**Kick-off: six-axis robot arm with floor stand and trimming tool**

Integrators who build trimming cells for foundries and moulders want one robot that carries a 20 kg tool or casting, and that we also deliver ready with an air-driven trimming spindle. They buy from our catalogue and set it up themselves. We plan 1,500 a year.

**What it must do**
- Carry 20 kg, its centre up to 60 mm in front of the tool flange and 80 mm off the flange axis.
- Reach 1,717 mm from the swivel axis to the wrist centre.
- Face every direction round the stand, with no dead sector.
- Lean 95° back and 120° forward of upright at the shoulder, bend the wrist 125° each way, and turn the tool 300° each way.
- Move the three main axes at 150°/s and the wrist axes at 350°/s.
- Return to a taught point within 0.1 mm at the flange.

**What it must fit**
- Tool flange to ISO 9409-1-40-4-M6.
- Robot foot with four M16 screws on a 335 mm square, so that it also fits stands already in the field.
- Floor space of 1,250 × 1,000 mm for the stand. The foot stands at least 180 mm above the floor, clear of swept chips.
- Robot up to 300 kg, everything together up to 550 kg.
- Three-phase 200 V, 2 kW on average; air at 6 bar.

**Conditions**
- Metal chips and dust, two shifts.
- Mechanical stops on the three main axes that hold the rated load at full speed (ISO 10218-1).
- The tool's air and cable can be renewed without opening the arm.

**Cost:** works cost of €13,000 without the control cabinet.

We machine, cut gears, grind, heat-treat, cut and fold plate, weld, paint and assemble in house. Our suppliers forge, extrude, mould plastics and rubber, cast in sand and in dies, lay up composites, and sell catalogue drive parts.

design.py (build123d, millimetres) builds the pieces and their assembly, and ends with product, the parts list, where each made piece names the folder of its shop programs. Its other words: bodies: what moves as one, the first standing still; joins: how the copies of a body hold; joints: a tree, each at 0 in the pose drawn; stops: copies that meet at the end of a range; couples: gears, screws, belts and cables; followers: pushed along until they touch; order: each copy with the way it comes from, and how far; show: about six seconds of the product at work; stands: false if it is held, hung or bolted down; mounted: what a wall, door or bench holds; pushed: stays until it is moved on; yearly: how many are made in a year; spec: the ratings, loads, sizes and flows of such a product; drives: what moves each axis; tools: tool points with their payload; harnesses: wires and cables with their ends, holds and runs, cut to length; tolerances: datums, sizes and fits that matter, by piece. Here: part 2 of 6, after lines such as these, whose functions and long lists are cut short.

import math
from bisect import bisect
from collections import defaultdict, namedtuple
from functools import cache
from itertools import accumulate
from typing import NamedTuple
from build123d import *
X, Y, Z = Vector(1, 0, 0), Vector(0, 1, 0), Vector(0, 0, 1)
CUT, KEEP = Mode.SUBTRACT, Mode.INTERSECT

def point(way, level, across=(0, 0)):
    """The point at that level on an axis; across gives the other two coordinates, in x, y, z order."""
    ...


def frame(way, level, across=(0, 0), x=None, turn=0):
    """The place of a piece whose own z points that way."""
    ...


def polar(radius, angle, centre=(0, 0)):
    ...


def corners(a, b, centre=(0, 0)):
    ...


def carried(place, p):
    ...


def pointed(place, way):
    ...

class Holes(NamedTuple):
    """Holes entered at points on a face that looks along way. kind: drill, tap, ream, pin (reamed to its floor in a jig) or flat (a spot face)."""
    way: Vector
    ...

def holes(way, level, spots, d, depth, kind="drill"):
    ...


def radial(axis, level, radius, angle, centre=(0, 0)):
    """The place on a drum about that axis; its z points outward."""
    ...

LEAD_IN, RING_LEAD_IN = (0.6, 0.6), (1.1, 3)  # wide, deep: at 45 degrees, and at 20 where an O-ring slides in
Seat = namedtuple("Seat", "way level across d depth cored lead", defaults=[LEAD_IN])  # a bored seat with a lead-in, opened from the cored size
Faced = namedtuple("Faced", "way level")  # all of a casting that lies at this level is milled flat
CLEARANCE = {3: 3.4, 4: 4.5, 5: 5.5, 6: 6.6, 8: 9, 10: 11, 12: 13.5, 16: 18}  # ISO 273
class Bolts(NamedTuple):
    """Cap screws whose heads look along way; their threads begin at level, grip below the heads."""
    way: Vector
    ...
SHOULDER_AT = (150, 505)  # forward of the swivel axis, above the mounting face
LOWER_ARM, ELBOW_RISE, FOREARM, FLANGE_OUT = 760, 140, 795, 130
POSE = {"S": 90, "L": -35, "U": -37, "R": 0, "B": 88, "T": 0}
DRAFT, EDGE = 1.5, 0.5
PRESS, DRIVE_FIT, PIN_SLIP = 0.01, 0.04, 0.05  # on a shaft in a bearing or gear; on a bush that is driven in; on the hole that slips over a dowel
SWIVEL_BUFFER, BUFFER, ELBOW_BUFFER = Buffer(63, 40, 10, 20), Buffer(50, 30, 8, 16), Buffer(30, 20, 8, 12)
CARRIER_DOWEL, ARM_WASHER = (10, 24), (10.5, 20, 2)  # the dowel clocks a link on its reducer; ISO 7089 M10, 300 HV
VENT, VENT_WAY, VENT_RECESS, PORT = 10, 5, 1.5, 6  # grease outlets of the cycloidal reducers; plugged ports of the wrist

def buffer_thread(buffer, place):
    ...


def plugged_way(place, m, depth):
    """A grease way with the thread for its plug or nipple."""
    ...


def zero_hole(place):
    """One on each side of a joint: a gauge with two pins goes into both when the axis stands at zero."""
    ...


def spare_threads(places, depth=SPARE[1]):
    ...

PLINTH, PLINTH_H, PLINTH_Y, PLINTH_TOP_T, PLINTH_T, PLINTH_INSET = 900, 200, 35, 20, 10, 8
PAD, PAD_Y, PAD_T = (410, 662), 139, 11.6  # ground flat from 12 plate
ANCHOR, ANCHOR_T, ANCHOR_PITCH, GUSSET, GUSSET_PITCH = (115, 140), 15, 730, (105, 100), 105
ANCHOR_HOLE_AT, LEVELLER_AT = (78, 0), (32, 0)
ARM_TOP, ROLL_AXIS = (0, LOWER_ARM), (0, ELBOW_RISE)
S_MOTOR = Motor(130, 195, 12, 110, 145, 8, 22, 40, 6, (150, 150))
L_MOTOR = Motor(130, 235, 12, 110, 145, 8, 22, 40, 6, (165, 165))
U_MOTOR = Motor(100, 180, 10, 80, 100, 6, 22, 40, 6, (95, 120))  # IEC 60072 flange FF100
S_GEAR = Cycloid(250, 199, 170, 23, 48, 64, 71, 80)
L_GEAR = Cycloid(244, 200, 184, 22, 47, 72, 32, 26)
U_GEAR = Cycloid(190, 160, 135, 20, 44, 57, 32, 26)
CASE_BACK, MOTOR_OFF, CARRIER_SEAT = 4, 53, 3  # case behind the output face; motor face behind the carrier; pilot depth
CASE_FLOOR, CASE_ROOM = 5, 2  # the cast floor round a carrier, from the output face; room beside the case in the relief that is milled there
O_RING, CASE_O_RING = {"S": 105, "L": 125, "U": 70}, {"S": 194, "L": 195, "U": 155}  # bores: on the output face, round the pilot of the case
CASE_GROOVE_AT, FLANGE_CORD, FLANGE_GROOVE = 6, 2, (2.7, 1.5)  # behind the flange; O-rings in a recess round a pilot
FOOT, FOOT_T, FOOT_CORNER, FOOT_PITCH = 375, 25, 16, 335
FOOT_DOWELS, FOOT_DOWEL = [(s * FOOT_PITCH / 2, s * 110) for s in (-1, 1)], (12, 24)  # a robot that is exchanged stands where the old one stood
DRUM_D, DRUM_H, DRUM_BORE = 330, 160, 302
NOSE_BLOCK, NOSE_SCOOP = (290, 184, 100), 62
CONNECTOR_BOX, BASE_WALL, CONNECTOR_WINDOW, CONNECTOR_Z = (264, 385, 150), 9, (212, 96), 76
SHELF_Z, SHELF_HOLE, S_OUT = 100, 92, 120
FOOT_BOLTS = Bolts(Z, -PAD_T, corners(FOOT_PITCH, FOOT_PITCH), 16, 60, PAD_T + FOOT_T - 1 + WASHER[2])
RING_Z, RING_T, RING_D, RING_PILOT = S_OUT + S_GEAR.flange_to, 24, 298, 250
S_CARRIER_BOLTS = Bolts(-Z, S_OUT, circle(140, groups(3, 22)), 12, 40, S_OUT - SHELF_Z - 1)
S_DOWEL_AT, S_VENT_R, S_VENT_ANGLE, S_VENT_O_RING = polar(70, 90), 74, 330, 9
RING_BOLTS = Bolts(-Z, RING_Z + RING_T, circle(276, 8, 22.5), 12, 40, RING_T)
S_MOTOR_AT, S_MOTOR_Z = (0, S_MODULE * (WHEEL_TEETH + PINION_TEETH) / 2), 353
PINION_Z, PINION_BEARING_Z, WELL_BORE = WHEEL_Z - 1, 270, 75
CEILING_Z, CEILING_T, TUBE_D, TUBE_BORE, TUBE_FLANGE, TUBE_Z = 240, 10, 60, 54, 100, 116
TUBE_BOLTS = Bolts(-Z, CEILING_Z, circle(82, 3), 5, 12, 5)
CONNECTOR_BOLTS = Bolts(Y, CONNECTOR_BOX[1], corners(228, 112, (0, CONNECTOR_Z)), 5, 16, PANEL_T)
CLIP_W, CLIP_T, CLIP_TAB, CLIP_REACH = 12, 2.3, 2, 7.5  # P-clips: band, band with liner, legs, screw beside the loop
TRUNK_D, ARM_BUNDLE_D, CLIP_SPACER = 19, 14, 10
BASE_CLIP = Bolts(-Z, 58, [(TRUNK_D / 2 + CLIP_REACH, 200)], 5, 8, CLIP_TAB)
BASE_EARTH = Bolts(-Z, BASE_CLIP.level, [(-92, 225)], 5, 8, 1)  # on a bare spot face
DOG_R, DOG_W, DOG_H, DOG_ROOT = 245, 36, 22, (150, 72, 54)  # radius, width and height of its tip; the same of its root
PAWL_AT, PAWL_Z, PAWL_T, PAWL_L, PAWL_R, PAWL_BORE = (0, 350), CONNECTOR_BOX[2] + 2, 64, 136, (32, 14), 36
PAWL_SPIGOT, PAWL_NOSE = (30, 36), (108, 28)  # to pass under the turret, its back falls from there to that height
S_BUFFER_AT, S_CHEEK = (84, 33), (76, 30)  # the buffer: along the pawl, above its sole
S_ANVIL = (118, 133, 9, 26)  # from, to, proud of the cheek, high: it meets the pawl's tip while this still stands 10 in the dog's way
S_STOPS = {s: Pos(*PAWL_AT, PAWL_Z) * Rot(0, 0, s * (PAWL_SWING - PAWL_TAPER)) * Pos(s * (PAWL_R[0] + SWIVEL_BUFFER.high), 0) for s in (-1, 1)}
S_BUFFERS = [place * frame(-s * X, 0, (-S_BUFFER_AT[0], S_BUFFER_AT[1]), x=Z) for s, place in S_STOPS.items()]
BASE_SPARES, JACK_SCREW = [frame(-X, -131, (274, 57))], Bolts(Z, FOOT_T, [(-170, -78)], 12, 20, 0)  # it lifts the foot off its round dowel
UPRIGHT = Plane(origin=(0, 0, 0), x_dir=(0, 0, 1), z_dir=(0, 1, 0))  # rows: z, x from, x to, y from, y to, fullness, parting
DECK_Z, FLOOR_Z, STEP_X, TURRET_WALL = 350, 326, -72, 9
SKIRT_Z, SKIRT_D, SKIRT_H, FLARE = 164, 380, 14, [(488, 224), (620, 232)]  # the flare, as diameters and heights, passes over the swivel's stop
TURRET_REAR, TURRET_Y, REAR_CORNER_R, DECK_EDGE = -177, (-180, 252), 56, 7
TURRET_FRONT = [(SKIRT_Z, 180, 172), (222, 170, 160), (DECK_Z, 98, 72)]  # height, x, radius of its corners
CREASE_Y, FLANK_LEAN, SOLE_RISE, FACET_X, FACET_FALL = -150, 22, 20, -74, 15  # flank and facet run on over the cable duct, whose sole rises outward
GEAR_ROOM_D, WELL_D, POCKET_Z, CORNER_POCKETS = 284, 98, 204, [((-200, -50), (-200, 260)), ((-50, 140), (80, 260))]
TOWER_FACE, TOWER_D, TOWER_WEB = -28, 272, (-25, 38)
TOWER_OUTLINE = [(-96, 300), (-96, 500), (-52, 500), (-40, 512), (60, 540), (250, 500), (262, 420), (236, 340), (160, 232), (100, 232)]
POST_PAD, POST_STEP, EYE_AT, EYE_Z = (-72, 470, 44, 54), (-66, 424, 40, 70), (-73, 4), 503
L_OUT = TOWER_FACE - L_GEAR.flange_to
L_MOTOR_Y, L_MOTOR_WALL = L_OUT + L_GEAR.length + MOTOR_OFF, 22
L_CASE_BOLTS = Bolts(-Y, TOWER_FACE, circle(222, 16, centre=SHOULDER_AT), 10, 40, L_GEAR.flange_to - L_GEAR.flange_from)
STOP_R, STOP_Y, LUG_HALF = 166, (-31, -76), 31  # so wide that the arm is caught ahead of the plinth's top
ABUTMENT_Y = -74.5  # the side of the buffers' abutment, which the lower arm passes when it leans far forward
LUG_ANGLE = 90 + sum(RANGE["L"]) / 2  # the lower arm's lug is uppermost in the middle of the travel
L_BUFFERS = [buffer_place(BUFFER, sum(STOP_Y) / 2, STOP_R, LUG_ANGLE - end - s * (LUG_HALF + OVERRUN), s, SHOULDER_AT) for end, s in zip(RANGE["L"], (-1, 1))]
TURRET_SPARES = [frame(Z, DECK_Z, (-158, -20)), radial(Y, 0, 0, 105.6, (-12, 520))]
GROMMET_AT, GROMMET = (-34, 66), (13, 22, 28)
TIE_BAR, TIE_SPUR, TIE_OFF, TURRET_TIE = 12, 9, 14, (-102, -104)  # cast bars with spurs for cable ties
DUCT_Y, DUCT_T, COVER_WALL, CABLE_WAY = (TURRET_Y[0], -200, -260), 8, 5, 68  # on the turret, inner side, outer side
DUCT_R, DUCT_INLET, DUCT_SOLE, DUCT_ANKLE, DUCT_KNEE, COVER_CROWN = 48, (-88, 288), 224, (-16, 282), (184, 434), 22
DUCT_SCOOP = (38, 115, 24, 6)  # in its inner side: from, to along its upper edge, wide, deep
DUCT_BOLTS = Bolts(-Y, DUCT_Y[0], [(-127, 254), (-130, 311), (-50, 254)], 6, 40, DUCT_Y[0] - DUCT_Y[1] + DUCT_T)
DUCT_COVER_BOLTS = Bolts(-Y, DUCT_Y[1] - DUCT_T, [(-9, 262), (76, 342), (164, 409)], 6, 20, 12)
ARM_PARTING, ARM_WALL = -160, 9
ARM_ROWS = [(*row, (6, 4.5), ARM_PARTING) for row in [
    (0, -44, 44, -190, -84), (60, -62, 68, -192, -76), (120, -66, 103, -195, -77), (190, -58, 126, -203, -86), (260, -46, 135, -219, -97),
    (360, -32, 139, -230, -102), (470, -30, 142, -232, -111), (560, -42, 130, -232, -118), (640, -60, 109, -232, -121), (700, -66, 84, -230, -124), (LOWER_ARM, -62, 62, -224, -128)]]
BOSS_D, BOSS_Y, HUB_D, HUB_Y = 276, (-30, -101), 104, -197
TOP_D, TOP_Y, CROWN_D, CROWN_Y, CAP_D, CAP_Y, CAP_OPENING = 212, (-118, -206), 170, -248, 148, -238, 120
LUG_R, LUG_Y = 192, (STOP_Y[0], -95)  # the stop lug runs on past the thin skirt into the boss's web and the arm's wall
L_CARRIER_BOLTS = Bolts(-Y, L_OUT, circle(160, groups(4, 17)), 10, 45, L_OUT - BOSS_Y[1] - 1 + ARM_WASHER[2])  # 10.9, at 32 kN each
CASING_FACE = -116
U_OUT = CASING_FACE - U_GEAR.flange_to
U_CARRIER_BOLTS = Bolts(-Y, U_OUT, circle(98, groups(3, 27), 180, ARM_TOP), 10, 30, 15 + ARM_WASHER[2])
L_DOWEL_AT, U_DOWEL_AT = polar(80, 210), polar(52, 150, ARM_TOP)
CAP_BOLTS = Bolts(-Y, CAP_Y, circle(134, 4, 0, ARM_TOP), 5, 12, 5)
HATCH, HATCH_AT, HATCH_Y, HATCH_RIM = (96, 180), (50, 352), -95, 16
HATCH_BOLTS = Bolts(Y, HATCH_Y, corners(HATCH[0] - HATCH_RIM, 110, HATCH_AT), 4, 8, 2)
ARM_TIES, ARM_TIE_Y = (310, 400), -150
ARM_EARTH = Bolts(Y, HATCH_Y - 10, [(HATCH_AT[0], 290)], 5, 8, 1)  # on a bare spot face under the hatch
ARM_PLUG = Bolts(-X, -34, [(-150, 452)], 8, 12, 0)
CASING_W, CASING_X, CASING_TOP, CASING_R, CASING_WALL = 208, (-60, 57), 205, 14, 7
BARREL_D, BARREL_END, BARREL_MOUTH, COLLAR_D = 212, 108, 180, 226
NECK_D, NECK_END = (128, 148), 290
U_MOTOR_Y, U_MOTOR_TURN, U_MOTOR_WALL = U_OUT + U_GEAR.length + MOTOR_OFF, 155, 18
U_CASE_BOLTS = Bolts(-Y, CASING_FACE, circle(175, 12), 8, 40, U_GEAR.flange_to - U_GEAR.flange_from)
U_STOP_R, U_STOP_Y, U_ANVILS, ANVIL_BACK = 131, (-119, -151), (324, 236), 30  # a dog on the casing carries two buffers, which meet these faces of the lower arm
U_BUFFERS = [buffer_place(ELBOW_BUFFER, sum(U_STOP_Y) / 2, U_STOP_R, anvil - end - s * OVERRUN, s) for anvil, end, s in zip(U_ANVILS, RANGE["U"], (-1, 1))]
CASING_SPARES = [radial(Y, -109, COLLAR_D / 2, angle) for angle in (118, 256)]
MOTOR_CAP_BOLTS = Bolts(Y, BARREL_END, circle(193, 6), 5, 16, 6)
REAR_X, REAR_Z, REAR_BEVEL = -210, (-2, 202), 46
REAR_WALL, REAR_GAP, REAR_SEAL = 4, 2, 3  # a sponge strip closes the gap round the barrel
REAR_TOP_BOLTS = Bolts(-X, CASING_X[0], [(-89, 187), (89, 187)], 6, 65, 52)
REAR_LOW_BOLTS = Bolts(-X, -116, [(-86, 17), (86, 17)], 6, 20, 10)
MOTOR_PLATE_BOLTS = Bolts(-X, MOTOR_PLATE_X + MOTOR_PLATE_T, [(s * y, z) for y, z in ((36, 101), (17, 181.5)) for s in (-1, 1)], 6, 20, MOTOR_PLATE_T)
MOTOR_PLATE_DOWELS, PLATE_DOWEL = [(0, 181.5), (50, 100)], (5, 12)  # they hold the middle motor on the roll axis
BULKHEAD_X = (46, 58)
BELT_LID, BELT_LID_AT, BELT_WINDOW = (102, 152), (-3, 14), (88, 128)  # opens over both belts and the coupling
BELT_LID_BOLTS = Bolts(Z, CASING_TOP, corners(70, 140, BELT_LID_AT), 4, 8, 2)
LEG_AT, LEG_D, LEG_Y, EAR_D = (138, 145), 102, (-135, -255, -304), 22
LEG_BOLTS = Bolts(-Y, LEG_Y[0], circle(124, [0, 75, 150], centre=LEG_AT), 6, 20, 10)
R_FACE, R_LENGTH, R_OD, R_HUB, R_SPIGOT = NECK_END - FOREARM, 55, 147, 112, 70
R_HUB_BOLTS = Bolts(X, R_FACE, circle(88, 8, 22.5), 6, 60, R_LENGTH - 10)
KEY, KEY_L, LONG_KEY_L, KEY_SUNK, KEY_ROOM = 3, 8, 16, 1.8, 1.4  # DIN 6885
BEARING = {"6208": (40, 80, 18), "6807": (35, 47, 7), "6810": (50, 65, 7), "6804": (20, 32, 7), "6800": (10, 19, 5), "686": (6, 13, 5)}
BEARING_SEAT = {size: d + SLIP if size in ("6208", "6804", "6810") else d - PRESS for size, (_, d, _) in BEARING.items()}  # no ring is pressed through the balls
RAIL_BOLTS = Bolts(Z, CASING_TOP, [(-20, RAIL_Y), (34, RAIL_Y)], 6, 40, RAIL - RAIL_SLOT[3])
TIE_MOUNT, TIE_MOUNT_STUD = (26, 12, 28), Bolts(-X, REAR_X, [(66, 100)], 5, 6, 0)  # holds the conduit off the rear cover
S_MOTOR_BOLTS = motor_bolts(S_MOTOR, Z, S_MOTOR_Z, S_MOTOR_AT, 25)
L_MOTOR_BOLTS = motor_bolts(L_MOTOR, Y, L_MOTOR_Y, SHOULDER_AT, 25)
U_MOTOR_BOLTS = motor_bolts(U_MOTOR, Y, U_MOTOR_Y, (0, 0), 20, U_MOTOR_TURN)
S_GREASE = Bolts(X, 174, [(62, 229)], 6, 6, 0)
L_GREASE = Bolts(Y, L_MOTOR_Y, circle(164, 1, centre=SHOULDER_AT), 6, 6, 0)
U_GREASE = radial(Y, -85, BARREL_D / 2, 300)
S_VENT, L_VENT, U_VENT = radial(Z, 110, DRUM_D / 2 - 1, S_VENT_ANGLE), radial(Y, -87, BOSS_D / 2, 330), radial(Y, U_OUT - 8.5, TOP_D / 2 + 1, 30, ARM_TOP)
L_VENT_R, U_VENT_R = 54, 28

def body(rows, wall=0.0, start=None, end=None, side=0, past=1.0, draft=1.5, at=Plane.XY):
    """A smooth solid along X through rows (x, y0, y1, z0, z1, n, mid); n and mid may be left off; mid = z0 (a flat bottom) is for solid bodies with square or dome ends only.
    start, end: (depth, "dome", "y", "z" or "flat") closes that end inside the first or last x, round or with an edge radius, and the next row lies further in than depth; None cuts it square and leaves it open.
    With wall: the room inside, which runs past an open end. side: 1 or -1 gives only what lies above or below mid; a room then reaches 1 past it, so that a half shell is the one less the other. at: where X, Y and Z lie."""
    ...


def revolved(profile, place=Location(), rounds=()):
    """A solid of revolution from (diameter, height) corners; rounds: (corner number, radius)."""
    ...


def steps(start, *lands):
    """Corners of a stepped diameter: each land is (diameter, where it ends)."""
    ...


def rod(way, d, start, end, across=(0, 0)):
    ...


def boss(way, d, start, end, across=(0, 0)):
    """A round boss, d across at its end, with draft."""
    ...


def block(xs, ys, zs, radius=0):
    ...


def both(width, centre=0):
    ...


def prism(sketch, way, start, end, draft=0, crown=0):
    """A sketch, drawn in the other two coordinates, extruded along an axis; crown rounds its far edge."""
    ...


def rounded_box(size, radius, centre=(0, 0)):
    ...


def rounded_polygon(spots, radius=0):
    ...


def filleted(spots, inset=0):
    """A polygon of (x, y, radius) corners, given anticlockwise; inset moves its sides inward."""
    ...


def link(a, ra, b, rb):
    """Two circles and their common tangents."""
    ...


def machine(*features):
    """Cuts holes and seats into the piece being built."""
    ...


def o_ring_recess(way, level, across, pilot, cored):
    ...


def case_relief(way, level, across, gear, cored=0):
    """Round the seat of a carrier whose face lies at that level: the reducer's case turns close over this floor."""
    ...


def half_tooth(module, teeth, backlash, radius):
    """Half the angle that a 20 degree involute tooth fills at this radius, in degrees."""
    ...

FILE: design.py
def tooth_gaps(module, teeth, backlash, start, end):
    """What the hob takes from a blank; a tooth stands on +x."""
    pitch = module * teeth / 2
    root, tip = pitch - 1.25 * module, pitch + 1.1 * module
    foot = max(pitch * math.cos(math.radians(20)), root)
    flank = [(r, 180 / teeth - half_tooth(module, teeth, backlash, r)) for r in (foot, pitch, tip)]
    with BuildSketch() as gap:
        with BuildLine():
            low, high = (ThreePointArc(*[polar(r, s * a) for r, a in flank]) for s in (-1, 1))
            Line(low @ 1, high @ 1)
            Polyline(low @ 0, *([polar(root, s * flank[0][1]) for s in (-1, 1)] if foot > root else []), high @ 0)
        make_face()
    one = prism(gap.sketch, Z, start, end)
    return [one.moved(Rot(0, 0, (k + 0.5) * 360 / teeth)) for k in range(teeth)]


def keyway(bore, start, end, width=KEY, room=KEY_ROOM):
    return block((0, bore / 2 + room), both(width), (start, end))


def keyseat(d, middle, length=KEY_L):
    """The pocket for a parallel key on the +x side of a shaft."""
    with BuildSketch() as slot:
        with Locations((0, middle)):
            SlotOverall(length, KEY, rotation=90)
    return prism(slot.sketch, X, d / 2 - KEY_SUNK, d / 2 + 1)


def behind(place, out):
    """The corner of a buffer's abutment, so far outward from the middle of its foot."""
    corner = carried(place, X * out)
    return corner.X, corner.Z


def under_washers(bolts):
    return bolts._replace(grip=bolts.grip - ARM_WASHER[2])


def dowel_hole(way, level, spot, play=0):
    return holes(way, level, [spot], CARRIER_DOWEL[0] + play, CARRIER_DOWEL[1] / 2 + 1, "ream")


def tool_dowel_holes(way, level, spots, play=0, depth=PLATE_DOWEL[1] / 2):
    return holes(way, level, spots, PLATE_DOWEL[0] + play, depth, "ream")


# ---------------------------------------------------------------- plinth: cut plate, welded
PLINTH_SIDE = PLINTH - 2 * PLINTH_INSET - PLINTH_T


def make_plinth_top():
    with BuildPart() as top:
        with BuildSketch():
            with Locations((0, PLINTH_Y)):
                RectangleRounded(PLINTH, PLINTH, 10)
        extrude(amount=PLINTH_TOP_T)
        machine(*PLINTH_TOP_CUTS)
    return top.part


PLINTH_TOP_CUTS = [holes(Z, PLINTH_TOP_T, FOOT_BOLTS.spots, FOOT_BOLTS.m, PLINTH_TOP_T + 4, "tap")]


def make_plinth_side():
    with BuildPart() as side:
        with BuildSketch():
            Rectangle(PLINTH_SIDE, PLINTH_H - PLINTH_TOP_T, align=Align.MIN)
        extrude(amount=PLINTH_T)
    return side.part


PLINTH_PAD_CUTS = [holes(Z, PAD_T, FOOT_DOWELS, FOOT_DOWEL[0], PAD_T + 1, "ream")]


def make_plinth_pad():
    with BuildPart() as pad:
        with BuildSketch():
            with Locations((0, PAD_Y)):
                RectangleRounded(*PAD, 6)
            with Locations(FOOT_BOLTS.spots):
                Circle(CLEARANCE[FOOT_BOLTS.m] / 2, mode=CUT)
        extrude(amount=PAD_T)
        machine(*PLINTH_PAD_CUTS)
    return pad.part


ANCHOR_FOOT_CUTS = [holes(Z, ANCHOR_T, [LEVELLER_AT], 16, ANCHOR_T + 4, "tap")]


def make_anchor_foot():
    with BuildPart() as foot:
        with BuildSketch() as plan:
            Rectangle(*ANCHOR, align=(Align.MIN, Align.CENTER))
            fillet(plan.vertices().group_by(Axis.X)[-1], 8)
            with Locations(ANCHOR_HOLE_AT):
                Circle(CLEARANCE[16] / 2, mode=CUT)
        extrude(amount=ANCHOR_T)
        machine(*ANCHOR_FOOT_CUTS)
    return foot.part


def make_anchor_gusset():
    with BuildPart() as gusset:
        with BuildSketch():
            Polygon((0, 0), (GUSSET[0], 0), (GUSSET[0], 12), (12, GUSSET[1]), (0, GUSSET[1]), align=None)
        extrude(amount=PLINTH_T)
    return gusset.part


# ---------------------------------------------------------------- base; its connector box points to +y
@cache
def base_skin():
    width, back, high = CONNECTOR_BOX
    with BuildSketch() as foot:
        Rectangle(FOOT, FOOT)
        chamfer(foot.vertices(), FOOT_CORNER)
        fillet(foot.vertices(), 6)
    with BuildPart() as skin:
        add(prism(rounded_box(NOSE_BLOCK, 12, (0, -NOSE_BLOCK[1] / 2)), Z, 0, NOSE_BLOCK[2], DRAFT, 6))
        add([boss(Z, 2 * NOSE_SCOOP, DRUM_H, 0, spot) for spot in FOOT_BOLTS.spots[:2]], mode=CUT)
        add(prism(foot.sketch, Z, 0, FOOT_T, DRAFT, 3))
        add(revolved([(0, 0), (DRUM_D + 4, 0), (DRUM_D - 4, DRUM_H), (0, DRUM_H)], rounds=[(2, 3)]))
        add(prism(rounded_box((width, back), 14, (0, back / 2 + 30)), Z, 0, high, DRAFT, 8))
        add(boss(Z, 2 * PAWL_R[0], high - 1, PAWL_Z, PAWL_AT))
        for s, place in S_STOPS.items():
            start, end, proud, top = S_ANVIL
            add(block((0, s * S_CHEEK[1]), both(S_CHEEK[0], -S_BUFFER_AT[0]), (-12, PAWL_T + 4), 3).moved(place))
            add(block((-s * proud, s * (S_CHEEK[1] - 6)), (-start, -end), (-10, top), 2).moved(place))
        split(bisect_by=Plane.XZ.offset(-back))
    return skin.part


@cache
def base_room():
    width, back, high = CONNECTOR_BOX
    inner = both(width - 2 * BASE_WALL - 6)
    with BuildPart() as room:
        add(revolved([(0, -5), (DRUM_BORE + 8, -5), (DRUM_BORE + 4, SHELF_Z), (SHELF_HOLE, SHELF_Z), (SHELF_HOLE, S_OUT + CASE_FLOOR),
                      (DRUM_BORE, S_OUT + CASE_FLOOR), (DRUM_BORE + 2, DRUM_H + 5), (0, DRUM_H + 5)], rounds=[(2, 10), (5, 6)]))
        add(block(inner, (0, back - 30), (-5, SHELF_Z - 12)))
        add(prism(rounded_box((190, 100), 12, (0, 50 + BASE_WALL + 2 - NOSE_BLOCK[1])), Z, -5, SHELF_Z - 12))
        add(prism(rounded_box((inner[1] * 2 + 2, back - 186), 10, (0, back / 2 + 79)), Z, -5, high - BASE_WALL, crown=6))
        add(prism(rounded_box(CONNECTOR_WINDOW, 10, (0, CONNECTOR_Z)), Y, back - 30, back + 5))
        add([boss(Z, 20, high, bolts.level - 2, bolts.spots[0]) for bolts in (BASE_CLIP, BASE_EARTH)], mode=CUT)
        add(boss(Z, 52, high, PAWL_Z - PAWL_SPIGOT[1] - 7, PAWL_AT), mode=CUT)
        add(block(both(width), both(S_CHEEK[0] + 24, S_BUFFERS[0].position.Y), (high - 26, high)), mode=CUT)  # ties the cheeks of the stop together
    return room.part


S_VENT_AT = polar(S_VENT_R, S_VENT_ANGLE)
S_ZERO, L_ZERO, U_ZERO = 50, 0, 0  # where the zeroing holes lie on turret, tower and casing
S_CARRIER_SEAT = Seat(Z, S_OUT + CARRIER_SEAT, (0, 0), S_GEAR.carrier, CARRIER_SEAT, SHELF_HOLE)
BASE_CUTS = [Faced(-Z, 0), holes(-Z, 0, FOOT_BOLTS.spots, CLEARANCE[16], FOOT_T + 1), S_CARRIER_BOLTS.spot_faces(2), S_CARRIER_BOLTS.clear(23),
             holes(-Z, BASE_CLIP.level - 2, BASE_CLIP.spots + BASE_EARTH.spots, 24, 2, "flat"), BASE_CLIP.tapped(), BASE_EARTH.tapped(),
             case_relief(Z, S_OUT, (0, 0), S_GEAR, SHELF_HOLE), S_CARRIER_SEAT, holes(Z, FOOT_T, FOOT_BOLTS.spots, 32, 1, "flat"),
             dowel_hole(Z, S_OUT, S_DOWEL_AT, PIN_SLIP), holes(-Z, 0, FOOT_DOWELS, FOOT_DOWEL[0] + PIN_SLIP, FOOT_T + 1, "ream"),
             holes(Z, S_OUT, [S_VENT_AT], S_VENT_O_RING + 2 * FLANGE_CORD, FLANGE_GROOVE[1], "flat"), holes(Z, S_OUT, [S_VENT_AT], VENT_WAY, S_OUT - S_VENT.position.Z),
             Faced(Z, PAWL_Z), Seat(Z, PAWL_Z, PAWL_AT, PAWL_SPIGOT[0], PAWL_SPIGOT[1] + 1, 0),
             Faced(Y, CONNECTOR_BOX[1]), CONNECTOR_BOLTS.tapped()]
BASE_JIG = [*plugged_way(S_VENT, VENT, DRUM_D / 2 - S_VENT_R + VENT_WAY), *(buffer_thread(SWIVEL_BUFFER, place) for place in S_BUFFERS),
            zero_hole(radial(Z, 148, DRUM_D / 2 - 1.5, S_ZERO - POSE["S"])), *spare_threads(BASE_SPARES, BASE_WALL + 5), JACK_SCREW.tapped(FOOT_T + 4)]


def make_base():
    with BuildPart() as base:
        add(base_skin())
        add(base_room(), mode=CUT)
        machine(*BASE_CUTS, *BASE_JIG)
    return base.part


@cache
def stop_pawl_skin():
    tip = -PAWL_L - PAWL_R[1] - 1
    with BuildPart() as skin:
        add(prism(link((0, 0), PAWL_R[0], (0, -PAWL_L), PAWL_R[1]), Z, 0, PAWL_T, 1, 2))
        add(prism(rounded_polygon([(-PAWL_NOSE[0], PAWL_T + 1), (tip, PAWL_T + 1), (tip, PAWL_NOSE[1])]), X, *both(2 * PAWL_R[0])), mode=CUT)
    return skin.part


STOP_PAWL_CUTS = [Faced(-Z, 0), Seat(-Z, 0, (0, 0), PAWL_BORE, PAWL_T + 1, 0), Faced(Z, PAWL_T)]


def make_stop_pawl():
    with BuildPart() as pawl:
        add(stop_pawl_skin())
        machine(*STOP_PAWL_CUTS)
    return pawl.part


# ---------------------------------------------------------------- turret
def slope(angle):
    return math.tan(math.radians(angle))


def flank_x(y):
    """The rear wall, with its draft, and beyond the crease the flank."""
    return TURRET_REAR + abs(max(y, CREASE_Y)) * slope(DRAFT) + max(CREASE_Y - y, 0) * slope(FLANK_LEAN)


def facet_z(x):
    return DECK_Z - (FACET_X - x) * slope(FACET_FALL)


def turret_box(wall=0):
    """Upright flat walls and a leaning front, over a flared skirt. With wall: the room inside."""
    near, far = TURRET_Y
    with BuildPart() as box:
        for z, front, radius in TURRET_FRONT:
            plan = [(TURRET_REAR, 0, 0), (flank_x(CREASE_Y), CREASE_Y, 24), (flank_x(near), near, 0), (front + near * slope(DRAFT), near, radius),
                    (front, 0, 0), (front - far * slope(DRAFT), far, radius), (flank_x(far), far, REAR_CORNER_R)]
            with BuildSketch(Plane.XY.offset(z)):
                add(filleted([(x, y, max(r - wall, 0)) for x, y, r in plan], wall))
        loft(ruled=True)
        flare = [(SKIRT_D, SKIRT_Z - 1), (SKIRT_D, SKIRT_Z + SKIRT_H), *FLARE, (FLARE[-1][0], DECK_Z + 1)]
        add(revolved([(0, SKIRT_Z - 1), *flare, (0, DECK_Z + 1)], frame(Z, 1.3 * wall)), mode=KEEP)
    return box.part


def deck_step(wall=0):
    """The deck drops under the lower arm's boss."""
    side = [(STEP_X - wall - 20, DECK_Z + 10 - wall), (STEP_X + 48 - wall, FLOOR_Z - wall), (200, FLOOR_Z - wall), (200, DECK_Z + 10), (STEP_X - wall - 20, DECK_Z + 11)]
    return prism(rounded_polygon(side), Y, TOWER_WEB[0] + 1 + wall, -200)


def arm_ways(wall=0):
    """A facet behind lets the lower arm run into its buffer."""
    facet = rounded_polygon([(-190, facet_z(-190) - wall), (-60, facet_z(-60) - wall), (-60, DECK_Z + 10), (-190, DECK_Z + 10)])
    return [prism(facet, Y, wall - 96, -200)]


def swivel_dog():
    (root, wide, high), sole = DOG_ROOT, SKIRT_Z
    with BuildPart() as dog:
        add(prism(rounded_polygon([(root, sole), (DOG_R, sole), (DOG_R, sole + DOG_H), (root, sole + high)]), Y, *both(wide)))
        add(prism(rounded_polygon([(root, -wide / 2), (DOG_R, -DOG_W / 2), (DOG_R, DOG_W / 2), (root, wide / 2)]), Z, sole, sole + high), mode=KEEP)
    return dog.part


def stop_abutment():
    """The block under the shoulder that takes the thrust of both buffers."""
    inner, outer = ([behind(place, out) for place in L_BUFFERS] for out in both(BUFFER.d + 2))
    with BuildSketch() as outline:
        add(rounded_polygon([*inner, outer[1], *[(x, FLOOR_Z - 6) for x, _ in outer[::-1]], outer[0]]))
        with Locations(SHOULDER_AT):
            Circle(BOSS_D / 2 + 4, mode=CUT)
    return prism(outline.sketch, Y, TOWER_WEB[0] + 6, ABUTMENT_Y)


@cache
def turret_skin():
    tower = rounded_polygon(TOWER_OUTLINE, 8)
    with BuildPart() as skin:
        add(turret_box())
        fillet(skin.edges().group_by(Axis.Z)[-1], DECK_EDGE)
        add([deck_step(), *arm_ways()], mode=CUT)
        fillet(skin.edges().filter_by(lambda e: all(p.X < flank_x(p.Y) + 2 and abs(p.Z - facet_z(p.X)) < 0.1 for p in (e @ 0, e @ 1))), DECK_EDGE)
        add([prism(tower, Y, 0, face, DRAFT, 5) for face in TOWER_WEB])
        add(revolved([(0, TOWER_FACE), (TOWER_D, TOWER_FACE), (TOWER_D + 2, 0), (TOWER_D, 26), (216, L_MOTOR_Y - 4), (196, L_MOTOR_Y - 3), (194, L_MOTOR_Y), (0, L_MOTOR_Y)],
                     frame(Y, 0, SHOULDER_AT), [(3, 12)]))
        add(stop_abutment())
        add(swivel_dog())
        add(prism(rounded_box(POST_PAD[2:], 6, POST_PAD[:2]), Y, -10, -42, DRAFT, 3))
        add(prism(rounded_box(POST_STEP[2:], 6, POST_STEP[:2]), Y, -10, -33, DRAFT, 3))
        add(boss(Z, 34, EYE_Z - 20, EYE_Z + 1, EYE_AT))
        add(prism(rounded_box((S_MOTOR.side + 2,) * 2, 14, S_MOTOR_AT), Z, DECK_Z - 20, S_MOTOR_Z))
        add([rod(X, 22, 140, S_GREASE.level + 1, spot) for spot in S_GREASE.spots])
    return skin.part


@cache
def turret_room():
    skirt, roof = SKIRT_Z, CEILING_Z + CEILING_T
    with BuildPart() as room:
        add(block(both(600), both(600), (roof, DECK_Z - TURRET_WALL)))  # the dry room for the harness
        add([block(xs, ys, (POCKET_Z, roof)) for xs, ys in CORNER_POCKETS])
        add(rod(Z, GEAR_ROOM_D + 2 * CEILING_T, SKIRT_Z, roof), mode=CUT)
        add(rod(Z, WELL_D, SKIRT_Z, roof, S_MOTOR_AT), mode=CUT)
        add(turret_box(TURRET_WALL), mode=KEEP)
        add([deck_step(TURRET_WALL), *arm_ways(TURRET_WALL)], mode=CUT)
        hollow = [(-84, 300), (-84, 462), (-40, 470), (-30, 500), (22, 505), (40, 440), (62, 400), (56, 356), (84, 340), (110, 372), (190, 372), (205, 330), (150, 262), (60, 262)]
        add(prism(rounded_polygon(hollow, 8), Y, TOWER_WEB[0] + TURRET_WALL + 2, TOWER_WEB[1] - TURRET_WALL))
        add(revolved([(0, roof - 1), (WELL_D, roof - 1), (WELL_D, 315), (126, 332), (126, DECK_Z), (0, DECK_Z)], frame(Z, 0, S_MOTOR_AT)), mode=CUT)
        add([rod(Z, 24, 326, DECK_Z, spot) for spot in S_MOTOR_BOLTS.spots], mode=CUT)
        add([rod(Z, 11, roof - 1, roof + 4, spot) for spot in TUBE_BOLTS.spots], mode=CUT)
        add(rod(Z, TIE_BAR, roof - 1, DECK_Z, TURRET_TIE), mode=CUT)
        add(rod(Y, TIE_SPUR, TURRET_TIE[1], TURRET_TIE[1] - TIE_OFF - 10, (TURRET_TIE[0] + 1, DUCT_INLET[1])), mode=CUT)
        add([rod(Y, 14, DUCT_Y[0], DUCT_Y[0] + 22, spot) for spot in DUCT_BOLTS.spots], mode=CUT)
        add(rod(Y, CABLE_WAY, -125, DUCT_Y[0] - 5, DUCT_INLET))
        add(revolved([(0, skirt - 5), *steps(skirt - 5, (324, RING_BOLTS.level - 2), (RING_PILOT - 6, 222), (GEAR_ROOM_D, CEILING_Z - 2), (TUBE_D - 6, roof + 5)), (0, roof + 5)]))  # gear room
        add(rod(Z, WELL_BORE, PINION_Z - 5, S_MOTOR_Z + 5, S_MOTOR_AT))
        add(revolved([(0, TOWER_FACE - 5), (L_GEAR.pilot - 6, TOWER_FACE - 5), (L_GEAR.pilot - 6, L_MOTOR_Y - L_MOTOR_WALL), (L_MOTOR.pilot - 6, L_MOTOR_Y - L_MOTOR_WALL),
                      (L_MOTOR.pilot - 6, L_MOTOR_Y + 5), (0, L_MOTOR_Y + 5)], frame(Y, 0, SHOULDER_AT), [(2, 8)]))
    return room.part


# The seats of a motor and of its pinion bearing (S) or reducer (L) are cut from one side, so that the input gear runs true.
S_PILOTS = [Seat(Z, S_MOTOR_Z - FLANGE_GROOVE[1], S_MOTOR_AT, S_MOTOR.pilot, 5.5, WELL_BORE), Seat(Z, S_MOTOR_Z - 7, S_MOTOR_AT, BEARING_SEAT["6208"], S_MOTOR_Z - 6 - PINION_BEARING_Z, WELL_BORE)]
L_PILOTS = [Seat(-Y, TOWER_FACE, SHOULDER_AT, L_GEAR.pilot, 27, L_GEAR.pilot - 6, RING_LEAD_IN), Seat(-Y, L_MOTOR_Y - L_MOTOR_WALL, SHOULDER_AT, L_MOTOR.pilot, L_MOTOR_WALL + 3, L_MOTOR.pilot - 6)]
RING_SEAT = Seat(-Z, RING_BOLTS.level + FLANGE_GROOVE[1], (0, 0), RING_PILOT, 29.5, RING_PILOT - 6)
TURRET_CUTS = [Faced(-Z, SKIRT_Z), Seat(-Z, RING_BOLTS.level - 2, (0, 0), RING_D + 4, 2, RING_PILOT - 6), o_ring_recess(-Z, RING_BOLTS.level, (0, 0), RING_PILOT, RING_PILOT - 6),
               RING_SEAT, RING_BOLTS.tapped(),
               Seat(-Z, CEILING_Z - 2, (0, 0), TUBE_FLANGE + 2, 2, TUBE_D - 6), o_ring_recess(-Z, CEILING_Z, (0, 0), TUBE_D, TUBE_D - 6),
               Seat(-Z, CEILING_Z + FLANGE_GROOVE[1], (0, 0), TUBE_D, CEILING_T, TUBE_D - 6), TUBE_BOLTS.tapped(),
               Faced(Z, S_MOTOR_Z), o_ring_recess(Z, S_MOTOR_Z, S_MOTOR_AT, S_MOTOR.pilot, WELL_BORE), *S_PILOTS, S_MOTOR_BOLTS.tapped(),
               holes(Z, DECK_Z, [GROMMET_AT], GROMMET[1], TURRET_WALL + 1), holes(Z, EYE_Z + 1, [EYE_AT], 38, 1, "flat"), holes(Z, EYE_Z, [EYE_AT], 12, 24, "tap"),
               Faced(-Y, TOWER_FACE), *L_PILOTS, L_CASE_BOLTS.tapped(),
               Faced(-Y, DUCT_Y[0]), DUCT_BOLTS.tapped(),
               Faced(Y, L_MOTOR_Y), o_ring_recess(Y, L_MOTOR_Y, SHOULDER_AT, L_MOTOR.pilot, L_MOTOR.pilot), L_MOTOR_BOLTS.tapped(), L_GREASE.tapped(24),
               Holes(X, S_GREASE.at(2), 24, 2, "flat"), Holes(X, S_GREASE.at(0), 5, 52), S_GREASE.tapped()]
TURRET_JIG = [*(buffer_thread(BUFFER, place) for place in L_BUFFERS), *spare_threads(TURRET_SPARES[:1], TURRET_WALL + 5), *spare_threads(TURRET_SPARES[1:]),
              zero_hole(radial(Z, SKIRT_Z + SKIRT_H / 2, SKIRT_D / 2, S_ZERO)), zero_hole(radial(Y, -14, TOWER_D / 2, L_ZERO, SHOULDER_AT))]


def make_turret():
    with BuildPart() as turret:
        add(turret_skin())
        add(turret_room(), mode=CUT)
        machine(*TURRET_CUTS, *TURRET_JIG)
    return turret.part


# ---------------------------------------------------------------- shoulder duct and its cover
def duct_heel(y):
    """The rear corners of the duct at that level: flush with the turret's facet and flank."""
    rear, sole = flank_x(y), DUCT_SOLE + (DUCT_Y[0] - y) * slope(SOLE_RISE)
    return [(rear, facet_z(rear), DECK_EDGE), (rear, sole, 14), (DUCT_ANKLE[0], sole, 10)]


DUCT_INSTEP = (FACET_X, DECK_Z)  # where the duct's upper edge begins to rise
DUCT_RISE = math.degrees(math.atan2(SHOULDER_AT[1] - DECK_Z, SHOULDER_AT[0] - FACET_X) + math.asin(DUCT_R / math.dist(DUCT_INSTEP, SHOULDER_AT)))


def duct_outline(y, inset=0):
    fall = math.degrees(math.atan2(DUCT_KNEE[1] - SHOULDER_AT[1], DUCT_KNEE[0] - SHOULDER_AT[0]) + math.acos(DUCT_R / math.dist(DUCT_KNEE, SHOULDER_AT)))
    with BuildSketch() as sketch:
        tip = polar(DUCT_R / math.cos(math.radians(DUCT_RISE + 90 - fall) / 2), (fall + DUCT_RISE + 90) / 2, SHOULDER_AT)
        add(filleted([(*DUCT_INSTEP, 14), *duct_heel(y), (*DUCT_ANKLE, 14), (*DUCT_KNEE, 60), (*tip, DUCT_R - inset)], inset))
    return sketch.sketch


def along_y(sections, ruled=False):
    """A loft through (level, outline) sections."""
    with BuildPart() as part:
        for y, outline in sections:
            with BuildSketch(Plane.XZ.offset(-y)):
                add(outline)
        loft(ruled=ruled)
    return part.part


def cover_dome(wall=0):
    """The cover's sides curve over into its face. With wall: the room inside."""
    start, end = DUCT_COVER_BOLTS.level + bool(wall), DUCT_Y[2] + wall
    curve = [(1 - math.cos(a) ** 0.8, math.sin(a) ** 0.9) for a in map(math.radians, range(0, 85, 12))]
    levels = [(start + (end - start) * rise, wall + (COVER_CROWN - wall) * (0.94 * run + 0.06 * rise)) for run, rise in curve]
    return along_y([(y, duct_outline(y, inset)) for y, inset in levels])


def duct_lugs(end):
    return [prism(link(spot, 9, polar(9, inward, spot), 11), Y, DUCT_COVER_BOLTS.level, end, DRAFT) for spot, inward in zip(DUCT_COVER_BOLTS.spots, (180, 127, 127))]


def duct_scoop():
    """Room for the lower arm's flank when it leans back into its buffer."""
    start, end, wide, deep = DUCT_SCOOP
    a, b = (polar(deep, DUCT_RISE + 90, polar(run, DUCT_RISE, DUCT_INSTEP)) for run in (start, end))
    return along_y([(DUCT_Y[1] - depth, link(a, radius, b, radius)) for depth, radius in ((deep, deep), (0, deep + wide))], ruled=True)


@cache
def shoulder_duct_skin():
    joint, drawn_in = DUCT_COVER_BOLTS.level, DUCT_T * slope(DRAFT)
    with BuildPart() as skin:
        add(along_y([(joint, duct_outline(joint)), (DUCT_Y[1], duct_outline(DUCT_Y[1], drawn_in))], ruled=True))
        add(along_y([(y, filleted([(FACET_X, DECK_Z, 14), *duct_heel(y), (DUCT_ANKLE[0], FLOOR_Z - 4, 10)], inset)) for y, inset in zip(DUCT_Y, (0, drawn_in))], ruled=True))
        add(duct_lugs(DUCT_Y[1]))
        add(duct_scoop(), mode=CUT)
    return skin.part


@cache
def shoulder_duct_room():
    with BuildPart() as room:
        add(rod(Y, CABLE_WAY, DUCT_COVER_BOLTS.level - 5, DUCT_Y[0] + 5, DUCT_INLET))
        add(rod(Y, CABLE_WAY + 8, DUCT_COVER_BOLTS.level - 5, DUCT_Y[1] + 5, SHOULDER_AT))
    return room.part


SHOULDER_CLIP = Bolts(-Y, DUCT_COVER_BOLTS.level, [(36, 370)], 5, 20, CLIP_TAB + CLIP_SPACER)  # on a spacer
SHOULDER_DUCT_CUTS = [Faced(-Y, DUCT_COVER_BOLTS.level), DUCT_COVER_BOLTS.tapped(DUCT_T + 4), SHOULDER_CLIP.tapped(DUCT_T + 2), Faced(Y, DUCT_Y[0])]


def make_shoulder_duct():
    with BuildPart() as duct:
        add(shoulder_duct_skin())
        add(shoulder_duct_room(), mode=CUT)
        machine(*SHOULDER_DUCT_CUTS, DUCT_BOLTS.clear())
    return duct.part

@cache
def shoulder_cover_skin():
    joint = DUCT_COVER_BOLTS.level
    with BuildPart() as skin:
        add(cover_dome())
        add(duct_lugs(joint - DUCT_COVER_BOLTS.grip - 1))
    return skin.part


@cache
def shoulder_cover_room():
    return cover_dome(COVER_WALL)


SHOULDER_COVER_CUTS = [Faced(Y, DUCT_COVER_BOLTS.level), DUCT_COVER_BOLTS.clear_from_joint(), DUCT_COVER_BOLTS.spot_faces(40, 11)]


def make_shoulder_cover():
    with BuildPart() as cover:
        add(shoulder_cover_skin())
        add(shoulder_cover_room(), mode=CUT)
        machine(*SHOULDER_COVER_CUTS)
    return cover.part


# ---------------------------------------------------------------- lower arm
@cache
def lower_arm_skin():
    inner, outer = TOP_D / 2 - 4, U_STOP_R + ELBOW_BUFFER.d / 2
    with BuildPart() as skin:
        add(body(ARM_ROWS, at=UPRIGHT))
        add(revolved([(0, BOSS_Y[0]), (BOSS_D, BOSS_Y[0]), (BOSS_D, BOSS_Y[1] - 6), (BOSS_D - 56, BOSS_Y[1] - 6), (BOSS_D - 70, BOSS_Y[1]), (HUB_D + 26, BOSS_Y[1]), (HUB_D, HUB_Y + 1), (0, HUB_Y + 1)],
                     frame(Y, 0), [(2, 14), (6, 4)]))
        add(revolved([(0, TOP_Y[0]), (TOP_D, TOP_Y[0]), (TOP_D + 3, ARM_PARTING + 1), (TOP_D, TOP_Y[1]), (CROWN_D + 2, TOP_Y[1] - 1), (CROWN_D, CROWN_Y), (0, CROWN_Y)],
                     frame(Y, 0, ARM_TOP, x=Z), [(3, 12), (5, 5)]))
        add(prism(rounded_polygon([polar(r, LUG_ANGLE + a) for r, a in ((130, -LUG_HALF), (LUG_R, -LUG_HALF), (LUG_R, 0), (LUG_R, LUG_HALF), (130, LUG_HALF))], 3), Y, *LUG_Y))
        for angle, back in zip(U_ANVILS, (-ANVIL_BACK, ANVIL_BACK)):
            add(prism(rounded_polygon([polar(r, angle + a, ARM_TOP) for r, a in ((inner, 0), (outer, 0), (outer + 12, back), (inner, back))], 2), Y, U_STOP_Y[0], ARM_PARTING))
        add(prism(rounded_box(HATCH, 30, HATCH_AT), Y, HATCH_Y - 24, HATCH_Y, DRAFT))
        add(rod(X, 26, -20, ARM_PLUG.level - 1, ARM_PLUG.spots[0]))
    return skin.part


@cache
def lower_arm_room():
    web = U_OUT - under_washers(U_CARRIER_BOLTS).grip - 1
    with BuildPart() as room:
        add(body(ARM_ROWS, ARM_WALL, at=UPRIGHT))
        add([rod(Y, BOSS_D - 4, 0, BOSS_Y[1] - 2), rod(Y, TOP_D - 2, 0, web, ARM_TOP)], mode=CUT)
        add([rod(Y, 35, 0, CROWN_Y, spot) for spot in L_CARRIER_BOLTS.spots if spot[1] > 0], mode=CUT)
        add(prism(rounded_box(HATCH, 30, HATCH_AT), Y, HATCH_Y - 16, HATCH_Y + 20), mode=CUT)
        add(rod(X, 22, -8, ARM_PLUG.level, ARM_PLUG.spots[0]), mode=CUT)
        add([rod(X, TIE_BAR, -60, 160, (ARM_TIE_Y, z)) for z in ARM_TIES], mode=CUT)
        add(rod(Z, TIE_SPUR, *ARM_TIES, (HATCH_AT[0], ARM_TIE_Y + 1)), mode=CUT)
        add(prism(rounded_box([s - 2 * HATCH_RIM for s in HATCH], 16, HATCH_AT), Y, HATCH_Y - 25, HATCH_Y + 5))
        add(prism(link(ARM_EARTH.spots[0], 9, polar(16, -90, ARM_EARTH.spots[0]), 10), Y, ARM_EARTH.level + 2, ARM_EARTH.level - 14), mode=CUT)
        add(rod(Y, CABLE_WAY + 14, BOSS_Y[1] - 4, HUB_Y - 5))
        add(revolved([(0, web + 0.5), (152, web + 0.5), (152, CAP_Y + 14), (CAP_OPENING, CAP_Y + 11), (CAP_OPENING, CROWN_Y - 5), (0, CROWN_Y - 5)], frame(Y, 0, ARM_TOP, x=Z)))
        add(rod(Y, L_GEAR.od + 8, BOSS_Y[0] + 5, L_OUT + CASE_FLOOR))
        add(rod(Y, U_GEAR.od + 6, TOP_Y[0] + 5, U_OUT + CASE_FLOOR, ARM_TOP))
    return room.part


def vent_pocket(axis, level, centre, vent, radius):
    """Inside the O-ring, the old grease gathers in a recess and is led to its outlet."""
    return [Seat(Y, level, centre, O_RING[axis] - 7, VENT_RECESS, 0),
            Holes(Y, [point(Y, level, centre) + pointed(vent, Z) * radius], VENT_WAY, level - vent.position.Y)]


ARM_SEATS = [Seat(Y, L_OUT + CARRIER_SEAT, (0, 0), L_GEAR.carrier, CARRIER_SEAT, 0), Seat(Y, U_OUT + CARRIER_SEAT, ARM_TOP, U_GEAR.carrier, CARRIER_SEAT, 0)]
LOWER_ARM_CUTS = [Faced(Y, BOSS_Y[0]), case_relief(Y, L_OUT, (0, 0), L_GEAR), case_relief(Y, U_OUT, ARM_TOP, U_GEAR), *ARM_SEATS,
                  Holes(Y, ARM_EARTH.at(2), 20, 2, "flat"), ARM_EARTH.tapped(),
                  L_CARRIER_BOLTS.clear_from_joint(), U_CARRIER_BOLTS.clear_from_joint(), Faced(Y, HATCH_Y), HATCH_BOLTS.tapped(),
                  dowel_hole(Y, L_OUT, L_DOWEL_AT, 2 * PIN_SLIP), dowel_hole(Y, U_OUT, U_DOWEL_AT, 2 * PIN_SLIP)._replace(depth=18),
                  *vent_pocket("L", L_OUT, (0, 0), L_VENT, L_VENT_R), *vent_pocket("U", U_OUT, ARM_TOP, U_VENT, U_VENT_R),
                  under_washers(L_CARRIER_BOLTS).spot_faces(104, ARM_WASHER[1] + 1), under_washers(U_CARRIER_BOLTS).spot_faces(2, ARM_WASHER[1] + 1),
                  Seat(-Y, CROWN_Y, ARM_TOP, CAP_D, CAP_Y - CROWN_Y, CAP_OPENING), CAP_BOLTS.tapped(),
                  Holes(-X, ARM_PLUG.at(2), 28, 2, "flat"), ARM_PLUG.tapped()]
LOWER_ARM_JIG = [*plugged_way(L_VENT, VENT, BOSS_D / 2 - L_VENT_R + VENT_WAY), *plugged_way(U_VENT, VENT, TOP_D / 2 - U_VENT_R + VENT_WAY + 1),
                 zero_hole(radial(Y, -44, BOSS_D / 2, L_ZERO)), zero_hole(radial(Y, -139, TOP_D / 2, U_ZERO, ARM_TOP))]


def make_lower_arm():
    with BuildPart() as arm:
        add(lower_arm_skin())
        add(lower_arm_room(), mode=CUT)
        machine(*LOWER_ARM_CUTS, *LOWER_ARM_JIG)
    return arm.part


# ---------------------------------------------------------------- elbow casing and its covers
def neck(wall, start, end):
    """The casing's neck round the roll axis, with the keel that ties it to the barrel."""
    rows = [(start, -62, 62, -70, 202, (2.6, 2.6), ELBOW_RISE), (120, -64, 64, -15, 204, (2.2, 2.4), ELBOW_RISE), (200, -68, 68, 52, 208, (2, 2), ELBOW_RISE), (end, -70, 70, 70, 210, (2, 2), ELBOW_RISE)]
    return body(rows, wall, draft=0)


def barrel(grow=0):
    half = CASING_W / 2
    return revolved([(0, CASING_FACE), (COLLAR_D + 2 * grow, CASING_FACE), (COLLAR_D + 2 * grow, 6 - half + grow / 2), (BARREL_D + 2 * grow, 10 - half + grow / 2),
                     (BARREL_D + 2 * grow, BARREL_END), (0, BARREL_END)], frame(Y, 0, x=-Z), [(2, 3 + grow)])


def stop_dog():
    """It stands on the barrel, and reaches over the lower arm's boss."""
    root, inner, outer = ([behind(place, out) for place in U_BUFFERS] for out in (-ELBOW_BUFFER.d, *both(ELBOW_BUFFER.d + 2)))
    return [prism(rounded_polygon([*root, *outer[::-1]]), Y, -50, CASING_FACE + 3), prism(rounded_polygon([*inner, *outer[::-1]]), Y, CASING_FACE + 3, U_STOP_Y[1])]


@cache
def elbow_casing_skin():
    with BuildPart() as skin:
        add(prism(rounded_box((CASING_W, CASING_TOP - 20), CASING_R, (0, CASING_TOP / 2 + 10)), X, *CASING_X, crown=8))
        add([barrel(), *stop_dog()])
        add(neck(0, 45, NECK_END - 20))
        add(revolved([(0, NECK_END - 34), (NECK_D[1] - 14, NECK_END - 34), (NECK_D[1], NECK_END - 24), (NECK_D[1], NECK_END), (0, NECK_END)], frame(X, 0, ROLL_AXIS)))
        add(boss(Y, LEG_D - 4, -30, LEG_Y[0], LEG_AT))
        add([prism(link(LEG_AT, 24, spot, EAR_D / 2), Y, LEG_Y[0] + 16, LEG_Y[0]) for spot in LEG_BOLTS.spots])
        add([rod(X, 16, -95, REAR_LOW_BOLTS.level - 2, spot) for spot in REAR_LOW_BOLTS.spots])
    return skin.part


@cache
def elbow_casing_room():
    inner, roof, ledge = CASING_W / 2 - CASING_WALL, CASING_TOP - CASING_WALL - 1, MOTOR_PLATE_BOLTS.level
    with BuildPart() as room:
        add(prism(rounded_box((2 * inner, roof - 50), 8, (0, roof / 2 + 25)), X, CASING_X[0] - 5, CASING_X[1] - CASING_WALL - 1))
        add(prism(rounded_box((2 * inner - 2, 70), 8, (0, 65)), X, -112, -50))  # window to the rear cover
        add(neck(CASING_WALL, 45, NECK_END - 21))
        add(rod(Y, BARREL_D - 2 * CASING_WALL, U_MOTOR_Y + 2, inner - 3))
        add(rod(Y, BARREL_D - 12, -110, U_MOTOR_Y + 2), mode=CUT)  # the elbow reducer's housing
        add(block(BULKHEAD_X, both(CASING_W), (108, CASING_TOP)), mode=CUT)
        add([block((ledge + 3, ledge + 16), (s * 27, s * 104), (93, 108)) for s in (-1, 1)], mode=CUT)
        add([block((ledge, ledge + 4), ys, (93, 108)) for ys in ((-44, -27), (27, 58))], mode=CUT)  # two pads and a rib carry the motor plate
        add([block((CASING_X[0] - 6, -36), (s * 80, s * 104), (178, CASING_TOP)) for s in (-1, 1)], mode=CUT)
        add([rod(Z, 20, CASING_TOP - 22, CASING_TOP, spot) for spot in RAIL_BOLTS.spots], mode=CUT)
        add(rod(Y, TIE_BAR, -104, 104, CASING_TIE), mode=CUT)
        add(rod(X, TIE_SPUR, CASING_TIE[0], CASING_TIE[0] + TIE_OFF + 10, (CASING_TIE_Y, CASING_TIE[1] + 1)), mode=CUT)
        add(rod(Y, BARREL_MOUTH, 80, BARREL_END + 5))
        add(rod(X, BEARING["6807"][1] - 5, 40, 65, ROLL_AXIS))
        add(rod(X, R_SPIGOT - 6, NECK_END - 30, NECK_END + 5, ROLL_AXIS))
        add(rod(Y, LEG_D - 20, -20, LEG_Y[0] - 5, LEG_AT))
        add(prism(rounded_box(BELT_WINDOW, 8, BELT_LID_AT), Z, roof - 5, CASING_TOP + 5))
        add([block((start, BULKHEAD_X[1]), both(47), (175, top)) for start, top in ((ledge, roof - 3), (30, roof + 2))], mode=CUT)
        add(revolved([(0, CASING_FACE - 5), *steps(CASING_FACE - 5, (U_GEAR.pilot - 6, U_MOTOR_Y - U_MOTOR_WALL), (U_MOTOR.pilot - 6, U_MOTOR_Y + 5)), (0, U_MOTOR_Y + 5)], frame(Y, 0)))
    return room.part


CASING_TIE, CASING_TIE_Y = (62, 70), -15
IN_ELBOW = Pos(-FOREARM, 0, -ELBOW_RISE)  # the elbow's origin, from the wrist centre
U_PILOTS = [Seat(-Y, CASING_FACE, (0, 0), U_GEAR.pilot, 15, U_GEAR.pilot - 6, RING_LEAD_IN), Seat(-Y, U_MOTOR_Y - U_MOTOR_WALL, (0, 0), U_MOTOR.pilot, U_MOTOR_WALL + 3, U_MOTOR.pilot - 6)]
R_SEATS = [Seat(X, NECK_END, ROLL_AXIS, R_SPIGOT, 6, R_SPIGOT - 6), Seat(-X, BULKHEAD_X[0], ROLL_AXIS, BEARING_SEAT["6807"], 8, BEARING["6807"][1] - 5)]
ELBOW_CASING_CUTS = [Faced(-Y, CASING_FACE), *U_PILOTS, U_CASE_BOLTS.tapped(), Faced(-Y, LEG_Y[0]), LEG_BOLTS.tapped(18),
                     Faced(Y, BARREL_END), MOTOR_CAP_BOLTS.tapped(16), Seat(Y, U_MOTOR_Y + 2, (0, 0), 142, 2, U_MOTOR.pilot - 6),
                     o_ring_recess(Y, U_MOTOR_Y, (0, 0), U_MOTOR.pilot, U_MOTOR.pilot), U_MOTOR_BOLTS.tapped(),
                     Faced(X, NECK_END), *R_SEATS, R_HUB_BOLTS.tapped().within(IN_ELBOW),
                     Faced(-X, CASING_X[0]), REAR_TOP_BOLTS.tapped(), Holes(-X, REAR_LOW_BOLTS.at(2), 20, 2, "flat"), REAR_LOW_BOLTS.tapped(),
                     Faced(-X, MOTOR_PLATE_BOLTS.level), MOTOR_PLATE_BOLTS.tapped(18), holes(-X, MOTOR_PLATE_BOLTS.level, MOTOR_PLATE_DOWELS, PLATE_DOWEL[0], 8, "ream"),
                     Faced(Z, CASING_TOP), RAIL_BOLTS.tapped(), BELT_LID_BOLTS.tapped(10)]
ELBOW_CASING_JIG = [*(buffer_thread(ELBOW_BUFFER, place) for place in U_BUFFERS), *plugged_way(U_GREASE, S_GREASE.m, 31), *spare_threads(CASING_SPARES),
                    zero_hole(radial(Y, -109, COLLAR_D / 2, U_ZERO)), zero_hole(radial(X, NECK_END - 12, NECK_D[1] / 2, 0, ROLL_AXIS))]


def make_elbow_casing():
    with BuildPart() as casing:
        add(elbow_casing_skin())
        add(elbow_casing_room(), mode=CUT)
        machine(*ELBOW_CASING_CUTS, *ELBOW_CASING_JIG)
    return casing.part


def rear_hood(wall):
    low, high = REAR_Z
    with BuildPart() as hood:
        add(prism(rounded_polygon(corners(CASING_W - 2 * wall, high - low - 2 * wall, (0, (low + high) / 2))), X, CASING_X[0] + wall, REAR_X + wall, 1))
        chamfer(hood.faces().sort_by(Axis.X)[0].edges().sort_by(Axis.Z)[-1], REAR_BEVEL - 0.6 * wall)
        fillet(hood.edges().filter_by(lambda e: e.center().X < CASING_X[0] - 1), CASING_R + 2 - wall)
    return hood.part


def screw_pockets(wall):
    """Grooves along the rear cover's corners, down to its screws."""
    pockets = []
    for bolts, rise in ((REAR_TOP_BOLTS, 20), (REAR_LOW_BOLTS, -20)):
        floor = bolts.level + (6 if bolts is REAR_TOP_BOLTS else 2) if wall else bolts.level - bolts.grip - 1
        pockets += [prism(link((y, z), 7 + wall, (y + math.copysign(20, y), z + rise), 9 + wall), X, floor, REAR_X - 5, -1) for y, z in bolts.spots]
    return pockets


@cache
def rear_cover_skin():
    with BuildPart() as skin:
        add(rear_hood(0))
        add(screw_pockets(0), mode=CUT)
    return skin.part


@cache
def rear_cover_room():
    with BuildPart() as room:
        add(rear_hood(REAR_WALL))
        add(screw_pockets(REAR_WALL), mode=CUT)
        add(boss(X, 12, REAR_X, REAR_X + 7, TIE_MOUNT_STUD.spots[0]), mode=CUT)
        add(barrel(REAR_GAP) & block((-130, CASING_X[0] + 4), both(230), (REAR_Z[0] - 4, 130)))
    return room.part


REAR_COVER_CUTS = [Faced(X, CASING_X[0]), REAR_TOP_BOLTS.clear_from_joint(), Holes(X, REAR_LOW_BOLTS.at(-14), 18, 14, "flat"), REAR_LOW_BOLTS.clear_from_joint(),
                   REAR_TOP_BOLTS.spot_faces(2), REAR_LOW_BOLTS.spot_faces(2), TIE_MOUNT_STUD.tapped(10)]


def make_rear_cover():
    with BuildPart() as cover:
        add(rear_cover_skin())
        add(rear_cover_room(), mode=CUT)
        machine(*REAR_COVER_CUTS)
    return cover.part


def make_rear_seal():
    with BuildPart() as seal:
        add(rear_hood(0))
        add([rear_hood(REAR_WALL), barrel()], mode=CUT)
        add(barrel(REAR_SEAL), mode=KEEP)
    return seal.part


MOTOR_CAP_PLACE = frame(Y, BARREL_END)
